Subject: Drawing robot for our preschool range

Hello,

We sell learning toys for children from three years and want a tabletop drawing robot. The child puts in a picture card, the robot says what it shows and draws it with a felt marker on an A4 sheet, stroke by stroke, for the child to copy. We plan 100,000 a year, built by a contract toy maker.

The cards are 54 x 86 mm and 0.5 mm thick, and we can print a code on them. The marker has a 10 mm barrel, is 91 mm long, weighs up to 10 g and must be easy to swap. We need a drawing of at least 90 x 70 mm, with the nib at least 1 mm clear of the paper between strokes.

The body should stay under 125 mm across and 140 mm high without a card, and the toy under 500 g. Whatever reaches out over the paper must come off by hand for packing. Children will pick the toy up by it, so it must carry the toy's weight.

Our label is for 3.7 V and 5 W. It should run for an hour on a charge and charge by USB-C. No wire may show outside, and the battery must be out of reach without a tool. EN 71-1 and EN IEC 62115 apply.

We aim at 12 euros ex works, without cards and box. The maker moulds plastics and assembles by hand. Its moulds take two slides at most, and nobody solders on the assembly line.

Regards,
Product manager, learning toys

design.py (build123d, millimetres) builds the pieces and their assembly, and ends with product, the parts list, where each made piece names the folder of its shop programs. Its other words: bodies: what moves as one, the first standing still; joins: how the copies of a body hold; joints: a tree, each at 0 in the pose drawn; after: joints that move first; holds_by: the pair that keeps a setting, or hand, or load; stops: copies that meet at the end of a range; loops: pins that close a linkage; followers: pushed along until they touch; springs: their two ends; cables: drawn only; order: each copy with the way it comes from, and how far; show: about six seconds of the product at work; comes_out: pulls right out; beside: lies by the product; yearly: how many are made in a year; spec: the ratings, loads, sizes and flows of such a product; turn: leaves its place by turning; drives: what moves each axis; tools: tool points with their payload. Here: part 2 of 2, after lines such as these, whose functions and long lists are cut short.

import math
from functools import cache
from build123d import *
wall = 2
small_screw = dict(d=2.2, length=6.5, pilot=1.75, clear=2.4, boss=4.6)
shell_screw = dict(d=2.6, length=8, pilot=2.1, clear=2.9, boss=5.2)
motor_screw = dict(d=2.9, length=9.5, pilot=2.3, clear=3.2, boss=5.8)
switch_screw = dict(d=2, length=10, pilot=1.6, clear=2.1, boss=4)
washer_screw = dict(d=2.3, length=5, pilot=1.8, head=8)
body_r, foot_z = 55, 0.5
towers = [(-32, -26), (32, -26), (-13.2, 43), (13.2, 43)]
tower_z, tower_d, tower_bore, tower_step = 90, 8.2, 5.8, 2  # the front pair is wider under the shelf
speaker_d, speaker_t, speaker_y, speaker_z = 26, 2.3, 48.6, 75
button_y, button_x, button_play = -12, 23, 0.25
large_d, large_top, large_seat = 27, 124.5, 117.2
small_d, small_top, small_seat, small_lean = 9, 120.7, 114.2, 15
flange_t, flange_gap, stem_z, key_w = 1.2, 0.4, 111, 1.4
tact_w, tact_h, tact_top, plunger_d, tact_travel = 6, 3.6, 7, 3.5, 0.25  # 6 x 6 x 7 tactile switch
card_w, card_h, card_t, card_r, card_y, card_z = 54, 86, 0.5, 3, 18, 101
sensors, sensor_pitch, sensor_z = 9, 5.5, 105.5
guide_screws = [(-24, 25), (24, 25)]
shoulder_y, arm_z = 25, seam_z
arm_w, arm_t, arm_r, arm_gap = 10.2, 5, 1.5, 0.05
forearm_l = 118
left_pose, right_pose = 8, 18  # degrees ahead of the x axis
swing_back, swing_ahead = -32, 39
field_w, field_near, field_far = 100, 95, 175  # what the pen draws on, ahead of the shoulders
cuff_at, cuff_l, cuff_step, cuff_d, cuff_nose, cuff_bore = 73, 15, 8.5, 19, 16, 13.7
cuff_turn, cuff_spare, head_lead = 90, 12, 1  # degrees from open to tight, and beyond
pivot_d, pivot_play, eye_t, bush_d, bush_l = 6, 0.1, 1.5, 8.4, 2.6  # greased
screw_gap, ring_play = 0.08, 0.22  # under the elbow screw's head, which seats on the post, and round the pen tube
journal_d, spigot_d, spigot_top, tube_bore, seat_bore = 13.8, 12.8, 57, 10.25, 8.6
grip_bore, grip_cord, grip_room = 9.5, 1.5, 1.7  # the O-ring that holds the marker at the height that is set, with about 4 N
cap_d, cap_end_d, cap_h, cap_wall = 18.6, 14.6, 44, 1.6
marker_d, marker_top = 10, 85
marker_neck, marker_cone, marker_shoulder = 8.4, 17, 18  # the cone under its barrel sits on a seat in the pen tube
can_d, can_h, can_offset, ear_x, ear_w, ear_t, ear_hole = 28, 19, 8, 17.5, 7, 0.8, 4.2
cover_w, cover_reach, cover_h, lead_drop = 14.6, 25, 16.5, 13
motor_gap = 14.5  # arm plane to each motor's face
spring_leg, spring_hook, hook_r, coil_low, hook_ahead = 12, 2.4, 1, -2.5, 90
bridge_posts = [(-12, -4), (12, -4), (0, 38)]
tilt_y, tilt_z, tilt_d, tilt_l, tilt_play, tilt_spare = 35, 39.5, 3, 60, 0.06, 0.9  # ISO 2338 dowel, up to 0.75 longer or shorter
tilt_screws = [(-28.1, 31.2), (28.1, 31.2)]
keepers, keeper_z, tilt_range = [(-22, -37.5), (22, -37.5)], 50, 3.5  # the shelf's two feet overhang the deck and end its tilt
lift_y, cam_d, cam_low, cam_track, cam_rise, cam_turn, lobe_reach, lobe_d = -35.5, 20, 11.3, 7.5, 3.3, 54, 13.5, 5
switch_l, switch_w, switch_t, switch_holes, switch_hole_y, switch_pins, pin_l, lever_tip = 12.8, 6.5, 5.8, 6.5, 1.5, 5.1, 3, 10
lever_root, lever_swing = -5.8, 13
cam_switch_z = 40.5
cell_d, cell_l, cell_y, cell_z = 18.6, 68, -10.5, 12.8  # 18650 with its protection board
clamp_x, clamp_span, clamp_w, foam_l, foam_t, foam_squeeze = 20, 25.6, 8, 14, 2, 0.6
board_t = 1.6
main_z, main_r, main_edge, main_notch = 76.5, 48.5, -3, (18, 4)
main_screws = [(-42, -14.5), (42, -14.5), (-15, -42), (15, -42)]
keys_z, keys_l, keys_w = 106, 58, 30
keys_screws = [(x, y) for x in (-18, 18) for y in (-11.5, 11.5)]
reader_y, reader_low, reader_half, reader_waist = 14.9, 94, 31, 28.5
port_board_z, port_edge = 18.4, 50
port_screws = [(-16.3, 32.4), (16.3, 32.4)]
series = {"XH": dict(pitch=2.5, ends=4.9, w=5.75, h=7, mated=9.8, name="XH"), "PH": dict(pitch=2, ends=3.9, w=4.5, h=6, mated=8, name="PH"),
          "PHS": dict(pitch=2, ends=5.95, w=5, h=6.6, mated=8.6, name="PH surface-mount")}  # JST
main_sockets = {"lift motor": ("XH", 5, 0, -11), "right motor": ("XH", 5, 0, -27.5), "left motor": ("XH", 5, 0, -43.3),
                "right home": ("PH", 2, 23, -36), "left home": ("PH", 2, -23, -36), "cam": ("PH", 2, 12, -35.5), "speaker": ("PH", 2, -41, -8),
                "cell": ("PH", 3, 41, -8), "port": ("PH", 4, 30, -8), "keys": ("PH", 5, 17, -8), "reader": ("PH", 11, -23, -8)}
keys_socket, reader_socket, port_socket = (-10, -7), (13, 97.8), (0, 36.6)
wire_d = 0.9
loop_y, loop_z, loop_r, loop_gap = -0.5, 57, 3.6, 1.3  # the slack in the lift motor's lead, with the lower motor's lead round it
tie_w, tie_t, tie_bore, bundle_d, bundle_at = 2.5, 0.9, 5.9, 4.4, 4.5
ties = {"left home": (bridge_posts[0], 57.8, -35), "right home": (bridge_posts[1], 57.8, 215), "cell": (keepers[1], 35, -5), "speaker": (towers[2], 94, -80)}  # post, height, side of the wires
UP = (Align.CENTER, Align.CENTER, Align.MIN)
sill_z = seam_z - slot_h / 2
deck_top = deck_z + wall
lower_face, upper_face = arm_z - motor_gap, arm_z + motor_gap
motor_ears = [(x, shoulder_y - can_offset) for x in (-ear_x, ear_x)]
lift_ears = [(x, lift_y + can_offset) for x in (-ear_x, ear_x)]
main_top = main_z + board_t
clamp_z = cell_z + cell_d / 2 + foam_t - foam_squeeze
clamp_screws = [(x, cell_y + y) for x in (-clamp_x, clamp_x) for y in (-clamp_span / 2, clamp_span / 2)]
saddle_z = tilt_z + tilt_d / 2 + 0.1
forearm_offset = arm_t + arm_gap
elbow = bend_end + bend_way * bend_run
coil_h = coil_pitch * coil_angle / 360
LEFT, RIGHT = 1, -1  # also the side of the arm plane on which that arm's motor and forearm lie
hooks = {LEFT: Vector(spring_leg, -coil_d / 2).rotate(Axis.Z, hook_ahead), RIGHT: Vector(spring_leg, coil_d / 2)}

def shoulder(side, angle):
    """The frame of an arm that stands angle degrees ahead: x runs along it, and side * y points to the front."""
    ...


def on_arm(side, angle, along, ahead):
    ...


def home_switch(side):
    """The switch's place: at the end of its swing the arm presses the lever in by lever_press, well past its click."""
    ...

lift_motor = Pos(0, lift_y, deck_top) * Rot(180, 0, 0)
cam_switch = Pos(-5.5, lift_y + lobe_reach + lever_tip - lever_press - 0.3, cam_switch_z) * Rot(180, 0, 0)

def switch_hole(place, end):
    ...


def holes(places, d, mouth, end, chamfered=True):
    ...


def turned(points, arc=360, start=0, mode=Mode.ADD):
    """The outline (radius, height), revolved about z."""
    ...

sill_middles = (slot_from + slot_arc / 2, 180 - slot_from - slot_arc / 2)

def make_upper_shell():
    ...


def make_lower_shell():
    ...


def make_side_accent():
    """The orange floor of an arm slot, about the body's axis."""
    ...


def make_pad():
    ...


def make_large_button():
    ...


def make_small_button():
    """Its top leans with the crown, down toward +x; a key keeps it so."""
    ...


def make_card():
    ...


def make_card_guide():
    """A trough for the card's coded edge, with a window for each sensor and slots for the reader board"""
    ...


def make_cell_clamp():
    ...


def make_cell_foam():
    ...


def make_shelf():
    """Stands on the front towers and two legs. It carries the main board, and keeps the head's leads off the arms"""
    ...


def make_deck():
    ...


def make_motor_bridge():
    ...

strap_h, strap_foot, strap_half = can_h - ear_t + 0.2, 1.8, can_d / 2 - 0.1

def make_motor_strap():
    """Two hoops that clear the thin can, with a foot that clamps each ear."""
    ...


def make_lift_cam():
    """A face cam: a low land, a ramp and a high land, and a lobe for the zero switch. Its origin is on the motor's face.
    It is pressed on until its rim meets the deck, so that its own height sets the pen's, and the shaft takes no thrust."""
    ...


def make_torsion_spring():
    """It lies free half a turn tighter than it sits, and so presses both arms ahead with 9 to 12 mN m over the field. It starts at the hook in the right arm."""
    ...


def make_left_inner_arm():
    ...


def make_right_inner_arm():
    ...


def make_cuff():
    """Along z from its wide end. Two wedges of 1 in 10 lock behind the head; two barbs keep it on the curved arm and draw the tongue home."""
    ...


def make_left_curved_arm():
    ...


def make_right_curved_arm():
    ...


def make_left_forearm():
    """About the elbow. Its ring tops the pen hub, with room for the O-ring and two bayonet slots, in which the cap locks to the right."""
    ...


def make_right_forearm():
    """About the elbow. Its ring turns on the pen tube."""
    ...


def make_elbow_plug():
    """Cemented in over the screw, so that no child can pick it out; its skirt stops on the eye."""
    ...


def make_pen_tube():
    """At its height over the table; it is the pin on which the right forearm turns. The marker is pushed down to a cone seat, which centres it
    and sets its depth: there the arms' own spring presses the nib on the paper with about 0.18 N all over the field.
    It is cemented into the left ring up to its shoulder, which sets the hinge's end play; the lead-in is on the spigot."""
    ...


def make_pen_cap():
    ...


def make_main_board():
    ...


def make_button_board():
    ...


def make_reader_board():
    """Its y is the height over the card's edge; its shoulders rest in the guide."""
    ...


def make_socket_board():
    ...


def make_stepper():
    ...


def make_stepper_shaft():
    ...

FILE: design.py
def make_lever_switch():
    with BuildPart() as switch:
        Box(switch_l, switch_w, switch_t, align=(Align.CENTER, Align.MIN, Align.MIN))
        holes([(x * switch_holes / 2, switch_hole_y) for x in (-1, 1)], switch_screw["clear"], 0, switch_t, chamfered=False)
        with Locations(*[(k * switch_pins, -pin_l / 2, switch_t / 2) for k in (-1, 0, 1)]):
            Box(0.9, pin_l, 0.5)
        with Locations((-2.5, switch_w, switch_t / 2)):
            Box(1.2, 0.5, 2.8)
    return switch.part


def make_switch_lever():
    root, tip, t = lever_root, switch_l / 2 + 0.6, 0.3
    with BuildPart() as lever:
        with BuildSketch(Plane.XY.offset(switch_t / 2)):
            Polygon((root, switch_w), (root + t, switch_w), (root + t, switch_w + 0.3), (tip, lever_tip - t), (tip, lever_tip), (root, switch_w + 0.55), align=None)
        extrude(amount=1.8, both=True)
    return lever.part


def make_tact_switch():
    with BuildPart() as switch:
        Box(tact_w, tact_w, tact_h, align=UP)
        holes([(0, 0)], plunger_d + 0.1, tact_h, 1, chamfered=False)
        holes([(0, 0)], plunger_d + 1.3, 2.5, 1, chamfered=False)
    return switch.part


def make_tact_plunger():
    r, low = plunger_d / 2, 1 + tact_travel
    with BuildPart() as plunger:
        turned([(0, low), (r + 0.5, low), (r + 0.5, 2.5), (r, 2.5), (r, tact_top), (0, tact_top)])
    return plunger.part


def make_speaker():
    """Its frame stands on z = 0, with the magnet and two solder tags below."""
    r = speaker_d / 2
    with BuildPart() as speaker:
        turned([(0, -2.8), (6.5, -2.8), (6.5, -1.1), (9.5, 0), (r, 0), (r, speaker_t - 0.2), (r - 1.5, speaker_t - 0.2), (4, 0.8), (0, 1.4)])
        with Locations((-2, -9.5, -0.5), (2, -9.5, -0.5)):
            Box(2, 2.4, 1)
    return speaker.part


def make_cell():
    with BuildPart() as cell:
        Cylinder(cell_d / 2, cell_l)
        fillet(cell.edges().filter_by(GeomType.CIRCLE), 1)
    return cell.part


def make_socket(kind, ways):
    s = series[kind]
    length = (ways - 1) * s["pitch"] + s["ends"]
    with BuildPart() as socket:
        Box(length, s["w"], s["h"], align=UP)
        with Locations((0, 0, 1.8)):
            Box(length - 1.2, s["w"] - 1.2, s["h"], align=UP, mode=Mode.SUBTRACT)
        with Locations((0, s["w"] / 2, 2.5)):
            Box((ways - 1) * s["pitch"], 2, s["h"], align=UP, mode=Mode.SUBTRACT)  # keyway
    return socket.part


def make_plug(kind, ways):
    s = series[kind]
    length = (ways - 1) * s["pitch"] + s["ends"]
    with BuildPart() as plug:
        with Locations((0, 0, 1.8)):
            Box(length - 1.3, s["w"] - 1.3, s["mated"] - 1.8, align=UP)
        with Locations((0, s["w"] / 2 - 0.5, 3)):
            Box((ways - 1) * s["pitch"] - 0.1, 1, s["h"] - 3, align=UP)  # key
        with Locations((0, 0, s["mated"] - 0.8)):
            Box(length, s["w"] - 0.8, 0.8, align=UP)
    return plug.part


def make_o_ring():
    with BuildPart() as ring:
        Torus((grip_bore + grip_cord) / 2, grip_cord / 2)
    return ring.part


def make_cable_tie(bore=tie_bore):
    """Drawn tight round a post at the origin, and the wires beside it."""
    with BuildPart() as tie:
        for grow, mode in ((tie_t, Mode.ADD), (0, Mode.SUBTRACT)):
            with BuildSketch():
                Circle(bore / 2 + grow)
                with Locations((bundle_at, 0)):
                    Circle(bundle_d / 2 + grow)
                make_hull()
            extrude(amount=tie_w / 2, both=True, mode=mode)
        with Locations((0, bore / 2 + tie_t / 2, 0)):
            Box(3.6, 2.6, 4, align=(Align.CENTER, Align.MIN, Align.CENTER))
    return tie.part


def make_speaker_tie():
    return make_cable_tie(shell_screw["boss"] + 0.1)


def make_marker():
    r = marker_d / 2
    with BuildPart() as barrel:
        turned([(0, 4.5), (2, 4.5), (2.6, 5.2), (2.8, 10.5), (4, 12), (marker_neck / 2, marker_cone), (r, marker_shoulder), (r, marker_top), (0, marker_top)])
    return barrel.part


def make_marker_nib():
    with BuildPart() as nib:
        turned([(0, 0), (0.3, 0), (1.2, 2), (1.6, 4.5), (0, 4.5)])
    return nib.part


def make_marker_end():
    r = marker_d / 2
    with BuildPart() as end:
        turned([(0, marker_top), (r, marker_top), (r, marker_top + 1.6), (3.8, marker_top + 2), (3.7, marker_top + 5.5), (3.2, marker_top + 6), (0, marker_top + 6)])
    return end.part


def cross_recess(top, size):
    with Locations((0, 0, top)):
        Box(size, size / 4, size * 0.8, mode=Mode.SUBTRACT)
        Box(size / 4, size, size * 0.8, mode=Mode.SUBTRACT)


def tapping_screw(screw):
    d, length = screw["d"], screw["length"]
    head, high = 0.95 * d, 0.83 * d
    with BuildPart() as part:
        turned([(0, -length), (0.1 * d, -length), (d / 2, 0.8 * d - length), (d / 2, 0), (head, 0), (head, 0.58 * high), (0.67 * head, high), (0, high)])
        cross_recess(high, d)
    return part.part


def make_washer_screw():
    d, length, head = washer_screw["d"], washer_screw["length"], washer_screw["head"] / 2
    with BuildPart() as part:
        turned([(0, -length), (0.6, -length), (d / 2, 1 - length), (d / 2, 0), (head, 0), (head, 0.5), (2.2, 0.6), (2.1, 1.4), (1.4, 2), (0, 2)])
        cross_recess(2, d)
    return part.part


def make_tilt_pin():
    with BuildPart() as pin:
        Cylinder(tilt_d / 2, tilt_l, align=UP)
        chamfer(pin.edges().filter_by(GeomType.CIRCLE), 0.3)
    return pin.part


left_elbow, right_elbow = on_arm(LEFT, left_pose, elbow.X, elbow.Y), on_arm(RIGHT, right_pose, elbow.X, elbow.Y)
span = right_elbow - left_elbow
pen = (left_elbow + right_elbow) / 2 + span.normalized().rotate(Axis.Z, -90) * math.sqrt(forearm_l ** 2 - span.length ** 2 / 4)
heading = lambda v: math.degrees(math.atan2(v.Y, v.X))
left_arm, right_arm = shoulder(LEFT, left_pose), shoulder(RIGHT, right_pose)
left_forearm = Pos(left_elbow + Vector(0, 0, forearm_offset)) * Rot(0, 0, heading(pen - left_elbow))
right_forearm = Pos(right_elbow - Vector(0, 0, forearm_offset)) * Rot(0, 0, heading(pen - right_elbow))
at_pen, flipped = Pos(pen.X, pen.Y), Rot(0, 180, 0)
switch_places = [home_switch(LEFT), home_switch(RIGHT), cam_switch]
buttons = {"power": -button_x, "start": 0, "repeat": button_x}
sockets = {name: (kind, ways, Pos(x, y, main_top)) for name, (kind, ways, x, y) in main_sockets.items()}
sockets["keys end"] = ("PH", 5, Pos(keys_socket[0], button_y + keys_socket[1], keys_z - board_t) * flipped)
sockets["reader end"] = ("PHS", 11, Pos(reader_socket[0], reader_y - board_t, reader_socket[1]) * Rot(90, 0, 0))
sockets["port end"] = ("PH", 4, Pos(*port_socket, port_board_z))
tie_places = {name: Pos(*post, z) * Rot(0, 0, angle) for name, (post, z, angle) in ties.items()}
sizes = sorted({(kind, ways) for kind, ways, _ in sockets.values()})


def places_of(kind, ways):
    return [place for k, w, place in sockets.values() if (k, w) == (kind, ways)]


def connectors(*names):
    """The copies of these sockets and of their plugs."""
    copies = []
    for name in names:
        kind, ways, _ = sockets[name]
        number = [n for n, s in sockets.items() if s[:2] == (kind, ways)].index(name) + 1
        copies += [f"{kind}{ways} socket-{number}", f"{kind}{ways} plug-{number}"]
    return copies


def draw_to(x, y):
    """The shoulders' angles that put the pen at (x, y)."""
    reach, link = Vector(x, y - shoulder_y), elbow.length
    opening = math.degrees(math.acos((link ** 2 + reach.length ** 2 - forearm_l ** 2) / (2 * link * reach.length)))
    middle, bearing = 90 - opening - heading(elbow), heading(reach) + 90
    return {"left shoulder": round(middle + bearing - left_pose, 1), "right shoulder": round(middle - bearing - right_pose, 1)}


def lead(colours, *way):
    """Wires side by side. Each point of the way: body, place, direction, and the step from one wire to the next."""
    middle = (len(colours) - 1) / 2
    return [{"d": wire_d, "finish": f"{colour} plastic", "through": [[body, list(Vector(at) + Vector(step) * (k - middle)), list(along)] for body, at, along, step in way]}
            for k, colour in enumerate(colours)]


def into(name, order=1):
    """The last point of a lead, in its plug on the main board."""
    kind, _, x, y = main_sockets[name]
    return "frame", (x, y, main_top + series[kind]["mated"]), (0, 0, -1), (order * series[kind]["pitch"], 0, 0)


def tied(body, name, out=0.0, order=1):
    """Two points of a lead, below and above its cable tie."""
    spot = lambda x, y, z: (tie_places[name] * Pos(bundle_at + out + x, y, z)).position
    return [(body, spot(0, 0, z), (0, 0, 1), spot(0, order * wire_d, 0) - spot(0, 0, 0)) for z in (-tie_w / 2, tie_w / 2)]


def off_switch(place):
    """The first point of a switch's lead, on its common and normally open pins."""
    spot = lambda x, y: (place * Pos(x, y, switch_t / 2)).position
    return "deck", spot(-switch_pins / 2, -pin_l), spot(0, -1) - spot(0, 0), spot(switch_pins, 0) - spot(0, 0)


AHEAD, BACK, RISE, FALL, SIDE = (0, -1, 0), (0, 1, 0), (0, 0, 1), (0, 0, -1), (1, 0, 0)
flat, fanned = (1, 0, 0), (2, 0, 0)
motor_wires, pair = ["blue", "pink", "yellow", "orange", "red"], ["black", "white"]
motor_back = shoulder_y - cover_reach


def slack_loop(r):
    """Two points of a motor's lead, at the back and the top of the loop between deck and bridge."""
    return [("deck", (0, loop_y + r, loop_z), RISE, flat), ("deck", (0, loop_y, loop_z + r), AHEAD, flat)]


def home_lead(name, place, s):
    """From a home switch, by its tie and the notches of bridge and board, to its plug; s is the sign of x."""
    return lead(pair, off_switch(place), ("deck", (s * 14.5, -13.3, 52.5), (-s, 0.2, 0), (s * 1.2, -1.8, 0)), *tied("deck", name, order=s),
                ("deck", (s * 5.8, -5.6, 65), RISE, (0, -1, 0)), ("frame", (s * 6.8, -4.8, 85), RISE, (0, -1, 0)),
                ("frame", (s * 10.5, -13, 90), (s * 0.5, -0.85, 0), (-s * 0.9, -0.5, 0)), ("frame", (s * 20.5, -31, 90.3), (s * 0.5, -0.85, 0), (-s * 1.6, -0.5, 0)), into(name, -s))


# Rails: VBAT, the 18650 cell, 3.7 V, 1.5 A at most, through its own protection board and the 2 A fuse F1; VBUS, USB-C, 5 V, 0.6 A, to the charger U8;
# +5V8, step-up converter U6 behind the load switch Q1, which turns on in 4 ms, 0.7 A: the reader's lamps, and the motors, whose coils get 5 V after the drivers' drop;
# +3V3, regulator U7, 0.1 A: controller U1 and flash U2.
# Lift motor: U3, five wires to J1. Right shoulder motor: U3 and U4, five wires to J2. Left shoulder motor: U4, five wires to J3. Each coil takes 0.1 A.
# Right home, left home and cam switches: inputs of U1, two wires each to J4, J5 and J6. Speaker: U1's timer pin PA8 and amplifier U5, two wires to J7.
# Cell and its thermistor: three wires to BT1. Charging socket and its lights: four wires to J9. Buttons: five wires to J10. Card reader: eleven wires to J11.
# Pause and power are the stop buttons: U1 opens Q1, which cuts +5V8, and keeps it open while VBUS is there. No brakes, encoders or fans.
# All leads are as long as drawn. Those of the deck arch over the board, which takes up the tilt; the lift motor's, whose arch is narrow, has a slack loop
# under the bridge. Those of the cell and the port are tied behind a front tower, where no finger gets from the arm slot.
# The head's three have a loop over the shelf, so that the head can be held 50 higher to plug them in.
cables = [
    *lead(motor_wires, ("deck", (0, motor_back, upper_face + lead_drop), AHEAD, flat), ("deck", (0, -3.2, 83.2), RISE, flat), ("frame", (0, -3.2, 89), RISE, flat),
          ("frame", (0, -9, 95), AHEAD, flat), ("frame", (0, -30, 95), AHEAD, flat), ("frame", (0, -39, 93.5), (0, -1, -0.4), (2, 0, 0)), into("left motor")),
    *lead(motor_wires, ("deck", (0, motor_back, lower_face - lead_drop), AHEAD, flat), ("deck", (0, -4.3, 29.5), RISE, flat), ("deck", (0, -4.3, 43), RISE, flat),
          *slack_loop(loop_r + loop_gap), ("deck", (0, -4.3, 66), RISE, flat),
          ("frame", (0, -4.3, 88.5), RISE, flat), ("frame", (0, -9.3, 93.5), AHEAD, flat), ("frame", (0, -22.5, 93.2), AHEAD, fanned), into("right motor")),
    *lead(motor_wires, ("deck", (0, lift_y + cover_reach, deck_top + lead_drop), BACK, flat), ("deck", (0, loop_y, loop_z - loop_r), BACK, flat),
          *slack_loop(loop_r), ("deck", (0, -5.5, 66), RISE, flat),
          ("frame", (0, -5.3, 88), RISE, fanned), ("frame", (0, -8.2, 90.8), AHEAD, (2.3, 0, 0)), into("lift motor")),
    *home_lead("left home", switch_places[0], -1),
    *home_lead("right home", switch_places[1], 1),
    *lead(pair, off_switch(cam_switch), ("deck", (-1, -6.5, 37.6), SIDE, (0, -1, 0)), ("deck", (4, -5.5, 43), RISE, (0, -1, 0)), ("deck", (4, -5.5, 66), RISE, (0, -1, 0)),
          ("frame", (5.3, -4.8, 87), RISE, (0, -1, 0)), ("frame", (7.5, -12, 92.5), (0.2, -1, 0), (-1, -0.2, 0)), ("frame", (11.5, -30, 91), AHEAD, (-1.7, 0, 0)), into("cam", -1)),
    *lead(["black", "red"], ("frame", (0, speaker_y - 1, speaker_z + 9.5), AHEAD, (4, 0, 0)), ("frame", (-7, 37.5, 87), (-1, -0.2, 0.3), (0, -1.2, 0)), *tied("frame", "speaker"),
          ("frame", (-19, 35.5, 100), (-1, -0.4, 0), (0.2, -0.5, -0.8)), ("frame", (-31, 28, 86), (-0.3, -0.2, -1), (0.5, -0.8, 0)),
          ("frame", (-42, 17, 76), (-0.5, -1, 0), (1, -0.5, 0)), ("frame", (-43, 2, 82), (0.1, -0.6, 1), flat), ("frame", (-41, -4, 91), AHEAD, (1.8, 0, 0)), into("speaker")),
    *lead(["red", "black", "white"], ("frame", (cell_l / 2, cell_y, cell_z + 5), SIDE, BACK), ("frame", (39.5, cell_y - 0.5, 22.5), RISE, BACK),
          ("frame", (33, -13.5, 27.5), (-1, -0.6, 0.1), (-0.5, 0.85, 0)), ("frame", (24.6, -24, 28), AHEAD, (-1, 0, 0)), ("frame", (27.2, -33, 28), (0.3, -1, 0), (-1, -0.3, 0)),
          *tied("frame", "cell", 0.9, -1), ("frame", (30.8, -37.2, 50), RISE, (-0.8, -0.6, 0)), ("frame", (32.2, -38, 78), RISE, (-0.8, -0.6, 0)),
          ("frame", (39, -29.5, 86), (0.6, 0.8, 0.2), (0.8, -0.6, 0)), ("frame", (41, -13, 90.5), BACK, (1.7, 0, 0)), into("cell")),
    *lead(["blue", "green", "yellow", "black", "red"], ("frame", (keys_socket[0], button_y + keys_socket[1], keys_z - board_t - series["PH"]["mated"]), FALL, fanned),
          ("frame", (-10.5, -23, 92.6), AHEAD, (1.6, 0, 0)), ("frame", (-11, -31, 96), (0.1, -1, 0.5), flat), ("frame", (2, -39, 99), SIDE, BACK),
          ("frame", (16, -29, 97), BACK, (-1, 0, 0)), ("frame", (17, -13, 92.5), (0, 1, -0.3), (-1.7, 0, 0)), into("keys", -1)),
    *lead(["red", "black", *["grey"] * sensors], ("frame", (reader_socket[0], reader_y - board_t - series["PHS"]["mated"], reader_socket[1]), AHEAD, fanned),
          ("frame", (-5, -11, 99.5), (-1, 0, 0), (0, -1, 0)), ("frame", (-25, 2, 99.5), BACK, (-1, 0, 0)), ("frame", (-25, 10, 95.5), FALL, (-1.2, 0, 0)),
          ("frame", (-24.5, 4, 91.3), AHEAD, (-1.5, 0, 0)), ("frame", (-23, -4, 91), AHEAD, (-1.9, 0, 0)), into("reader", -1)),
    *lead(["red", "black", "yellow", "green"], ("frame", (*port_socket, port_board_z + series["PH"]["mated"]), RISE, fanned), ("frame", (9, 35, 32.5), (1, -0.25, 0), FALL),
          ("frame", (21, 26.5, 32), (0.7, -0.7, 0), FALL), ("frame", (26, 0, 32), AHEAD, FALL), ("frame", (24, -22, 32), AHEAD, FALL), ("frame", (25, -32, 29.6), (0.3, -1, -0.1), (-0.3, -0.3, -0.9)),
          *tied("frame", "cell", -0.4, -1), ("frame", (28.6, -40.4, 50), RISE, (-0.8, -0.6, 0)), ("frame", (29, -40.5, 80), RISE, (-0.8, -0.6, 0)),
          ("frame", (24, -27, 92), (-0.1, 1, 0.1), (1, 0, 0)), ("frame", (29.5, -13, 91), (0.1, 1, 0), (1.7, 0, 0)), into("port")),
]

green, orange, grey = "#33a88a plastic", "#e2603a plastic", "#d8d8d2 plastic"
made = {
    "Upper shell": ("ABS", green), "Lower shell": ("ABS", green), "Side accent": ("ABS", orange), "Pad": ("rubber", "grey rubber"),
    "Large button": ("ABS", orange), "Small button": ("ABS", orange), "Card": ("card", "#5b9bc8 card"), "Card guide": ("ABS", "black plastic"),
    "Shelf": ("ABS", grey), "Cell clamp": ("ABS", grey), "Cell foam": ("foam", "black rubber"), "Deck": ("ABS", grey), "Motor bridge": ("ABS", grey), "Motor strap": ("ABS", grey),
    "Lift cam": ("acetal (POM)", "white plastic"), "Torsion spring": ("spring steel", "steel"),
    "Left inner arm": ("ABS", green), "Right inner arm": ("ABS", green), "Cuff": ("ABS", orange), "Left curved arm": ("ABS", green), "Right curved arm": ("ABS", green),
    "Left forearm": ("ABS", green), "Right forearm": ("ABS", green), "Elbow plug": ("ABS", orange), "Pen tube": ("ABS", green), "Pen cap": ("ABS", green),
    "Main board": ("FR4", "green plastic"), "Button board": ("FR4", "green plastic"), "Reader board": ("FR4", "green plastic"), "Socket board": ("FR4", "green plastic"),
}
stepper, lever_switch = "28BYJ-48 geared stepper motor 5 V 1 W, gearbox 64:1", "lever microswitch 12.8 x 5.8, 0.25 N, 30 V 0.1 A"
tact, marker = "tactile switch 6 x 6 x 7, 12 V 50 mA", "felt marker 10 x 91"
tapping = lambda screw: {"bought": f"TAPPING {screw['d']}x{screw['length']}"}
many = lambda name, first, last: [f"{name}-{k}" for k in range(first, last + 1)]
put = lambda copies, way=RISE, travel=20: {"put": copies, "from": list(way), "travel": travel}
unit = lambda name, *steps: {"group": name, "steps": list(steps)}
first = lambda *copies: {"put": list(copies)}
tie_on = lambda *copies: {"put": list(copies), "in_place": "tied"}
motor = lambda k: [f"Stepper-{k}", f"Stepper shaft-{k}"]
switch = lambda k: [f"Lever switch-{k}", f"Switch lever-{k}"]
along = lambda place: list((place * Pos(1, 0)).position - place.position)
hinge = lambda name, on, moves, at, axis, travel: {"name": name, "type": "hinge", "on": on, "moves": moves, "at": list(at), "axis": list(axis), "range": list(travel)}
board_of = {**dict.fromkeys(main_sockets, "Main board-1"), "keys end": "Button board-1", "reader end": "Reader board-1", "port end": "Socket board-1"}
key_caps = {"power": "Small button-1", "start": "Large button-1", "repeat": "Small button-2"}
tripped_by = {"left home": "Left inner arm-1", "right home": "Right inner arm-1", "cam zero": "Lift cam-1"}
# The figure that it draws, given across the field and from its near edge to its far one
on_field = lambda across, out: (across * field_w / 2, shoulder_y - field_near - out * (field_far - field_near))
boat = [on_field(*point) for point in ((-0.8, 0.7), (-0.6, 0.95), (0.6, 0.95), (0.8, 0.7), (-0.8, 0.7))]
sail = [on_field(*point) for point in ((0, 0.7), (0, 0.3), (0.5, 0.6), (0, 0.6))]

product = {
    "name": "Card-reading drawing robot",
    "yearly": 100000,
    "pieces": {
        **{name: {"folder": name.lower().replace(" ", "_"), "material": material, "finish": finish} for name, (material, finish) in made.items()},
        "Stepper": {"bought": stepper, "material": "steel", "finish": "zinc steel", "grams": 34},
        "Stepper shaft": {"bought": stepper, "material": "brass", "finish": "brass", "grams": 2},
        "Lever switch": {"bought": lever_switch, "material": "PBT", "finish": "black plastic", "grams": 0.6},
        "Switch lever": {"bought": lever_switch, "material": "stainless spring steel 301", "finish": "steel", "grams": 0.1},
        "Tact switch": {"bought": tact, "material": "PA6", "finish": "black plastic", "grams": 0.25},
        "Tact plunger": {"bought": tact, "material": "PA6", "finish": "black plastic", "grams": 0.05},
        "Speaker": {"bought": "speaker 26 mm, 8 ohm 1 W", "material": "steel", "finish": "blackened steel", "grams": 6},
        "Cell": {"bought": "18650 lithium-ion pack 3.7 V 1800 mAh with protection board and thermistor", "material": "steel", "finish": "#2f6fd0 plastic", "grams": 45},
        "Marker": {"bought": marker, "material": "PP", "finish": "white plastic", "grams": 5},
        "Marker nib": {"bought": marker, "material": "PP", "finish": "black plastic", "grams": 0.1},
        "Marker end": {"bought": marker, "material": "PP", "finish": "black plastic", "grams": 0.4},
        **{f"{kind}{ways} {half}": {"bought": f"JST {series[kind]['name']} connector, {ways} ways, 2 A", "material": "PA6", "finish": "white plastic", "grams": round(0.07 * ways, 2)}
           for kind, ways in sizes for half in ("socket", "plug")},
        **{name: {"bought": "cable tie 2.5 x 60, cropped", "material": "PA6", "finish": "white plastic", "grams": 0.1} for name in ("Cable tie", "Speaker tie")},
        "O-ring": {"bought": f"ORING {grip_bore}x{grip_cord}"},
        "Tilt pin": {"bought": f"ISO2338 {tilt_d}x{tilt_l}"},
        "Small screw": tapping(small_screw), "Shell screw": tapping(shell_screw), "Motor screw": tapping(motor_screw), "Switch screw": tapping(switch_screw),
        "Washer screw": {"bought": "washer-head tapping screw 2.3 x 5, head 8", "material": "steel", "finish": "zinc steel", "grams": 0.45,
                         "threads": [{"male": True, "d": washer_screw["d"], "pitch": -0.8, "from": [0, 0, 0], "to": [0, 0, -washer_screw["length"]]}]},
    },
    "bodies": {
        "frame": ["Lower shell-1", "Upper shell-1"],
        "cam": ["Lift cam-1", "Stepper shaft-3"],
        "deck": ["Deck-1", "Motor bridge-1", *many("Stepper", 1, 3), *many("Motor strap", 1, 2), *many("Motor screw", 1, 6), *many("Small screw", 1, 3),
                 *many("Lever switch", 1, 3), *many("Switch screw", 1, 3), *many("Cable tie", 1, 2)],
        **{f"{name} lever": [f"Switch lever-{k}"] for k, name in enumerate(tripped_by, 1)},
        # A cuff turns by hand to couple its arm; locked, as drawn, it counts as part of that arm
        "left arm": ["Left inner arm-1", "Stepper shaft-1", "Cuff-1", "Left curved arm-1", "Washer screw-1"],
        "right arm": ["Right inner arm-1", "Stepper shaft-2", "Cuff-2", "Right curved arm-1", "Washer screw-2", "Torsion spring-1"],  # the spring hooks into both arms, and is listed with one
        "left forearm": ["Left forearm-1", "Elbow plug-1", "Pen tube-1", "O-ring-1"],
        "right forearm": ["Right forearm-1", "Elbow plug-2"],
        "marker": ["Marker-1", "Marker nib-1", "Marker end-1"],
        "card": ["Card-1"],
        **{f"{name} button": [key_caps[name], f"Tact plunger-{k}"] for k, name in enumerate(buttons, 1)},
    },
    "joins": [
        ["Pad-1", "Lower shell-1", "glue"], ["Side accent-1", "Lower shell-1", "glue"], ["Side accent-2", "Lower shell-1", "glue"],
        ["Cell foam-1", "Cell clamp-1", "glue"], ["Cell foam-2", "Cell clamp-2", "glue"], ["Speaker-1", "Upper shell-1", "glue"],
        ["Lift cam-1", "Stepper shaft-3", "press"],
        *([f"Cable tie-{k}", post, "tie"] for k, post in enumerate(["Deck-1", "Deck-1", "Lower shell-1"], 1)), ["Speaker tie-1", "Upper shell-1", "tie"],
        ["Left curved arm-1", "Cuff-1", "snap"], ["Right curved arm-1", "Cuff-2", "snap"],
        ["Elbow plug-1", "Left forearm-1", "glue"], ["Elbow plug-2", "Right forearm-1", "glue"], ["Pen tube-1", "Left forearm-1", "glue"],
        *([key_caps[name], f"Tact plunger-{k}", "rests"] for k, name in enumerate(buttons, 1)),
        *([switch_copy, "Button board-1", "solder"] for switch_copy in many("Tact switch", 1, 3)),
        *([connectors(name)[0], board, "solder"] for name, board in board_of.items()),
    ],
    "joints": [
        hinge("pen lift", "frame", "deck", (0, tilt_y, tilt_z), (-1, 0, 0), (0, tilt_range)),
        hinge("lift cam", "deck", "cam", lift_motor.position, FALL, (0, cam_turn)),
        # A shoulder swings right back only while the other stands ahead: the controller keeps the pen clear of the body.
        {**hinge("left shoulder", "deck", "left arm", left_arm.position, RISE, (swing_back - left_pose, swing_ahead - left_pose)), "after": {"right shoulder": 30 - right_pose}},
        {**hinge("right shoulder", "deck", "right arm", right_arm.position, FALL, (swing_back - right_pose, swing_ahead - right_pose)), "after": {"left shoulder": 30 - left_pose}},
        hinge("left elbow", "left arm", "left forearm", left_elbow, FALL, (-37, 50)),
        hinge("right elbow", "right arm", "right forearm", right_elbow, RISE, (-37, 50)),
        *(hinge(name, "deck", f"{name} lever", (place * Pos(lever_root, switch_w, switch_t / 2)).position, place.position - (place * Pos(0, 0, 1)).position, (0, lever_swing))
          for name, place in zip(tripped_by, switch_places)),
        {"name": "pen height", "type": "slide", "on": "left forearm", "moves": "marker", "at": list(pen), "axis": list(RISE), "range": [0, 50],
         "comes_out": True, "holds_by": ["O-ring-1", "Marker-1"]},
        {"name": "card", "type": "slide", "on": "frame", "moves": "card", "at": [0, card_y, card_z], "axis": list(RISE), "range": [0, 30], "comes_out": True},
        *({"name": name, "type": "slide", "on": "frame", "moves": f"{name} button", "at": [x, button_y, stem_z], "axis": list(FALL), "range": [0, tact_travel],
           "holds_by": [f"Tact switch-{k}", f"Tact plunger-{k}"]} for k, (name, x) in enumerate(buttons.items(), 1)),
    ],
    "stops": [
        {"joint": "pen lift", "at": tilt_range, "between": ["Deck-1", "Shelf-1"]},
        {"joint": "pen height", "at": 0, "between": ["Marker-1", "Pen tube-1"]},
        {"joint": "card", "at": 0, "between": ["Card-1", "Card guide-1"]},
        *({"joint": name, "at": end, "between": [f"Tact plunger-{k}", f"Tact switch-{k}"]} for k, name in enumerate(buttons, 1) for end in (0, tact_travel)),
    ],
    "loops": [{"between": ["left forearm", "right forearm"], "at": list(pen), "axis": list(RISE)}],
    "followers": [{"joint": "pen lift", "between": ["Lift cam-1", "Lower shell-1"], "toward": -1},
                  *({"joint": name, "between": [f"Switch lever-{k}", copy], "toward": -1} for k, (name, copy) in enumerate(tripped_by.items(), 1))],
    "springs": [{"copy": "Torsion spring-1", "from": ["right arm", list((right_arm * Pos(hooks[RIGHT]) * Pos(0, 0, coil_low - spring_hook)).position)],
                 "to": ["left arm", list((left_arm * Pos(hooks[LEFT]) * Pos(0, 0, coil_low + coil_h + spring_hook)).position)]}],
    # With 5 V on its coils a motor gives 30 mN m at full speed and 34 at drawing speed; spring, nib and pivots ask 22 at most of a shoulder, the cam 14
    "drives": [
        {"joint": "left shoulder", "by": motor(1), "rated": 0.03, "peak": 0.034, "speed": 60},
        {"joint": "right shoulder", "by": motor(2), "rated": 0.03, "peak": 0.034, "speed": 60},
        {"joint": "lift cam", "by": motor(3), "rated": 0.03, "peak": 0.034, "speed": 90},
    ],
    "tools": [{"on": "Pen tube-1", "at": [pen.X, pen.Y, 0], "payload_kg": 0.01}],
    "cables": cables,
    "beside": ["Pen cap-1"],
    "order": [
        first("Lower shell-1"), put(many("Side accent", 1, 2)),
        unit("socket", first("Socket board-1"), put(connectors("port end"))), put(["@socket"], travel=70), put(many("Small screw", 4, 5), travel=70),
        put(["Cell-1"], travel=80),
        *(step for k in (1, 2) for step in (unit(f"clamp {k}", first(f"Cell clamp-{k}"), put([f"Cell foam-{k}"], FALL)), put([f"@clamp {k}"], travel=60))),
        put(many("Small screw", 6, 9), travel=60),
        unit("drive", first("Deck-1"), put(motor(2), FALL, 30), put(["Motor strap-2"], FALL, 30), put(many("Motor screw", 3, 4), FALL, 35),
             put(motor(3), travel=30), put(many("Motor screw", 5, 6), travel=30), put(["Lift cam-1"], FALL, 30),
             put(switch(1)), put(switch(2)), put(many("Switch screw", 1, 2), travel=25), put(switch(3), FALL, 30), put(["Switch screw-3"], FALL, 30),
             # The spring goes in slack, with its upper leg over the right arm, and both arms against their stops.
             # Once the left hub is on its pilot, a hook draws that leg round the front, and its tip springs up into the ear. Here it is drawn wound
             put(["Right inner arm-1"], travel=30), put(["Torsion spring-1"]), put(["Left inner arm-1"]), tie_on("Cable tie-1", "Cable tie-2"),
             put(["Motor bridge-1"], travel=25), put(many("Small screw", 1, 3), travel=30),
             # Each motor comes with its shaft stepped to the angle of its arm, so that the flats slide in
             put(motor(1), travel=30), put(["Motor strap-1"], travel=30), put(many("Motor screw", 1, 2), travel=35), put(["Tilt pin-1"], SIDE, 75)),
        tie_on("Cable tie-3"), put(["@drive"], travel=70), put(many("Washer screw", 3, 4), travel=60), put(["Shelf-1"], travel=45), put(many("Small screw", 20, 21), travel=45),
        # Each plug belongs to its lead, and goes in from above once the board is screwed down; here it comes with its socket
        unit("main", first("Main board-1"), *(put(connectors(name)) for name in main_sockets)), put(["@main"]), put(many("Small screw", 16, 19)),
        unit("keys", first("Button board-1"), *(put([f"Tact switch-{k}", f"Tact plunger-{k}"]) for k in (1, 2, 3)), put(connectors("keys end"), FALL)),
        unit("reader", first("Reader board-1"), put(connectors("reader end"), AHEAD)),
        unit("guide", first("Card guide-1"), put(["@reader"])),
        unit("head", first("Upper shell-1"), put(list(key_caps.values()), FALL, 75), put(["@keys"], FALL, 65), put(many("Small screw", 10, 13), FALL, 65),
             put(["@guide"], FALL, 60), put(many("Small screw", 14, 15), FALL, 60), put(["Speaker-1"], FALL, 40), tie_on("Speaker tie-1")),
        put(["@head"], travel=45), put(many("Shell screw", 1, 4), FALL, 100), put(["Pad-1"], FALL, 10),
        # The maker snaps each cuff onto its curved arm and packs the linkage loose; the user pushes the tongues in and turns the cuffs. Here the cuffs go on first
        *({**put([f"Cuff-{k}"], along(arm), 15), "turn": {"at": list(arm.position), "axis": along(arm), "angle": cuff_turn}} for k, arm in ((1, left_arm), (2, right_arm))),
        put(["Left curved arm-1"], along(left_arm)), put(["Right curved arm-1"], along(right_arm)),
        unit("top ring", first("Left forearm-1"), put(["O-ring-1"], FALL)), put(["Right forearm-1"], FALL), put(["@top ring"]), put(["Pen tube-1"], FALL, 25),
        put(["Washer screw-1"]), put(["Washer screw-2"], FALL), put(["Elbow plug-1"]), put(["Elbow plug-2"], FALL),
        put(["Marker-1", "Marker nib-1", "Marker end-1"], travel=70), put(["Card-1"], travel=30), put(["Pen cap-1"], travel=130),
    ],
    "show": [
        {"move": {"card": 24, "lift cam": cam_turn}, "seconds": 0.6}, {"move": {"card": 0}, "seconds": 0.3}, {"move": {"start": tact_travel}, "seconds": 0.1},
        {"move": {"start": 0, **draw_to(*boat[0])}, "seconds": 0.4}, {"move": {"lift cam": 0}, "seconds": 0.6},
        *({"move": draw_to(*point), "seconds": seconds, "steady": True} for point, seconds in zip(boat[1:], (0.3, 0.6, 0.3, 0.8))),
        {"move": {"lift cam": cam_turn}, "seconds": 0.6}, {"move": draw_to(*sail[0]), "seconds": 0.35}, {"move": {"lift cam": 0}, "seconds": 0.6},
        *({"move": draw_to(*point), "seconds": 0.35, "steady": True} for point in sail[1:]),
        {"move": {"lift cam": cam_turn}, "seconds": 0.6}, {"move": {"left shoulder": 0, "right shoulder": 0}, "seconds": 0.25},
    ],
    "spec": {"grams": 420, "volts": 3.7, "watts": 5},
}

if __name__ == "__main__":
    accent, small_button, clamp, foam, strap = make_side_accent(), make_small_button(), make_cell_clamp(), make_cell_foam(), make_motor_strap()
    cuff, elbow_plug, case, shaft, tie = make_cuff(), make_elbow_plug(), make_stepper(), make_stepper_shaft(), make_cable_tie()
    micro, lever, tact_body, plunger, washer_head = make_lever_switch(), make_switch_lever(), make_tact_switch(), make_tact_plunger(), make_washer_screw()
    small, long_screw, thick, thin = (tapping_screw(s) for s in (small_screw, shell_screw, motor_screw, switch_screw))
    header, plug = {size: make_socket(*size) for size in sizes}, {size: make_plug(*size) for size in sizes}
    on_shaft, strap_seat, eye = Pos(cuff_at, 0) * Rot(0, 90, 0), ear_t + strap_foot, eye_t - arm_t / 2
    assembly = Compound(children=[
        Pos() * make_lower_shell(),  # Lower shell-1
        Pos() * make_upper_shell(),  # Upper shell-1
        *[Pos(0, 0, sill_z) * Rot(0, 0, a) * accent for a in sill_middles],  # Side accent
        Pos() * make_pad(),  # Pad-1
        Pos(0, button_y, large_seat) * make_large_button(),  # Large button-1
        *[Pos(s * button_x, button_y, small_seat) * Rot(0, 0, 90 - 90 * s) * small_button for s in (-1, 1)],  # Small button
        Pos(0, card_y + card_t / 2, card_z + card_h / 2) * Rot(90, 0, 0) * make_card(),  # Card-1
        Pos(0, card_y, card_z) * make_card_guide(),  # Card guide-1
        Pos(0, cell_y, cell_z) * Rot(0, 90, 0) * make_cell(),  # Cell-1
        *[Pos(x, cell_y, clamp_z) * clamp for x in (-clamp_x, clamp_x)],  # Cell clamp
        *[Pos(x, cell_y, clamp_z - foam_t) * foam for x in (-clamp_x, clamp_x)],  # Cell foam
        Pos(0, speaker_y, speaker_z) * Rot(-90, 0, 0) * make_speaker(),  # Speaker-1
        Pos() * make_shelf(),  # Shelf-1

        Pos() * make_deck(),  # Deck-1
        Pos() * make_motor_bridge(),  # Motor bridge-1
        Pos(-tilt_l / 2, tilt_y, tilt_z) * Rot(0, 90, 0) * make_tilt_pin(),  # Tilt pin-1
        Pos(0, shoulder_y, upper_face) * flipped * case,  # Stepper-1
        Pos(0, shoulder_y, lower_face) * case,  # Stepper-2
        lift_motor * case,  # Stepper-3
        left_arm * Pos(0, 0, motor_gap) * flipped * shaft,  # Stepper shaft-1
        right_arm * Pos(0, 0, -motor_gap) * shaft,  # Stepper shaft-2
        lift_motor * shaft,  # Stepper shaft-3
        Pos(0, shoulder_y - can_offset, upper_face + ear_t) * strap,  # Motor strap-1
        Pos(0, shoulder_y - can_offset, lower_face - ear_t) * flipped * strap,  # Motor strap-2
        lift_motor * make_lift_cam(),  # Lift cam-1
        right_arm * Pos(0, 0, coil_low + coil_h / 2) * Rot(0, 0, 90) * make_torsion_spring(),  # Torsion spring-1
        *[place * micro for place in switch_places],  # Lever switch
        *[place * lever for place in switch_places],  # Switch lever
        left_arm * make_left_inner_arm(),  # Left inner arm-1
        right_arm * make_right_inner_arm(),  # Right inner arm-1
        *[arm * on_shaft * cuff for arm in (left_arm, right_arm)],  # Cuff
        left_arm * make_left_curved_arm(),  # Left curved arm-1
        right_arm * make_right_curved_arm(),  # Right curved arm-1
        left_forearm * make_left_forearm(),  # Left forearm-1
        right_forearm * make_right_forearm(),  # Right forearm-1
        *[place * Pos(0, 0, eye) * elbow_plug for place in (left_forearm, right_forearm * flipped)],  # Elbow plug
        at_pen * make_pen_tube(),  # Pen tube-1
        at_pen * Pos(0, 0, spigot_top + grip_room / 2) * make_o_ring(),  # O-ring-1
        at_pen * make_marker(),  # Marker-1
        at_pen * make_marker_nib(),  # Marker nib-1
        at_pen * make_marker_end(),  # Marker end-1
        Pos(0, body_r + 20, cap_h) * flipped * make_pen_cap(),  # Pen cap-1
        Pos(0, 0, main_z) * make_main_board(),  # Main board-1
        Pos(0, button_y, keys_z - board_t) * make_button_board(),  # Button board-1
        Pos(0, reader_y - board_t, card_z) * Rot(90, 180, 0) * make_reader_board(),  # Reader board-1
        Pos(0, 0, port_board_z - board_t) * make_socket_board(),  # Socket board-1
        *[Pos(x, button_y, keys_z) * tact_body for x in buttons.values()],  # Tact switch
        *[Pos(x, button_y, keys_z) * plunger for x in buttons.values()],  # Tact plunger
        *[place * header["XH", 5] for place in places_of("XH", 5)],  # XH5 socket
        *[place * plug["XH", 5] for place in places_of("XH", 5)],  # XH5 plug
        *[place * header["PH", 2] for place in places_of("PH", 2)],  # PH2 socket
        *[place * plug["PH", 2] for place in places_of("PH", 2)],  # PH2 plug
        *[place * header["PH", 3] for place in places_of("PH", 3)],  # PH3 socket
        *[place * plug["PH", 3] for place in places_of("PH", 3)],  # PH3 plug
        *[place * header["PH", 4] for place in places_of("PH", 4)],  # PH4 socket
        *[place * plug["PH", 4] for place in places_of("PH", 4)],  # PH4 plug
        *[place * header["PH", 5] for place in places_of("PH", 5)],  # PH5 socket
        *[place * plug["PH", 5] for place in places_of("PH", 5)],  # PH5 plug
        *[place * header["PH", 11] for place in places_of("PH", 11)],  # PH11 socket
        *[place * plug["PH", 11] for place in places_of("PH", 11)],  # PH11 plug
        *[place * header["PHS", 11] for place in places_of("PHS", 11)],  # PHS11 socket
        *[place * plug["PHS", 11] for place in places_of("PHS", 11)],  # PHS11 plug
        *[tie_places[name] * tie for name in ("left home", "right home", "cell")],  # Cable tie
        tie_places["speaker"] * make_speaker_tie(),  # Speaker tie-1
        *[Pos(*at, upper_face) * small for at in bridge_posts],  # Small screw
        *[Pos(*at, port_board_z) * small for at in port_screws],  # Small screw
        *[Pos(*at, clamp_z + 1.8) * small for at in clamp_screws],  # Small screw
        *[Pos(x, button_y + y, keys_z - board_t) * flipped * small for x, y in keys_screws],  # Small screw
        *[Pos(*at, card_z - 1.5) * flipped * small for at in guide_screws],  # Small screw
        *[Pos(*at, main_top) * small for at in main_screws],  # Small screw
        *[Pos(*at, keeper_z + wall) * small for at in keepers],  # Small screw
        *[Pos(*at, upper_face + strap_seat) * thick for at in motor_ears],  # Motor screw
        *[Pos(*at, lower_face - strap_seat) * flipped * thick for at in motor_ears],  # Motor screw
        *[Pos(*at, deck_top + ear_t) * thick for at in lift_ears],  # Motor screw
        *[Pos(*switch_hole(place, 1), arm_z + switch_t / 2) * thin for place in switch_places[:2]],  # Switch screw
        Pos(*switch_hole(cam_switch, 1), cam_switch_z - switch_t) * flipped * thin,  # Switch screw-3
        *[Pos(*at, tower_z - wall) * flipped * long_screw for at in towers],  # Shell screw
        *[place * Pos(0, 0, eye + screw_gap) * washer_head for place in (left_forearm, right_forearm * flipped)],  # Washer screw
        *[Pos(*at, saddle_z) * washer_head for at in tilt_screws],  # Washer screw
    ])
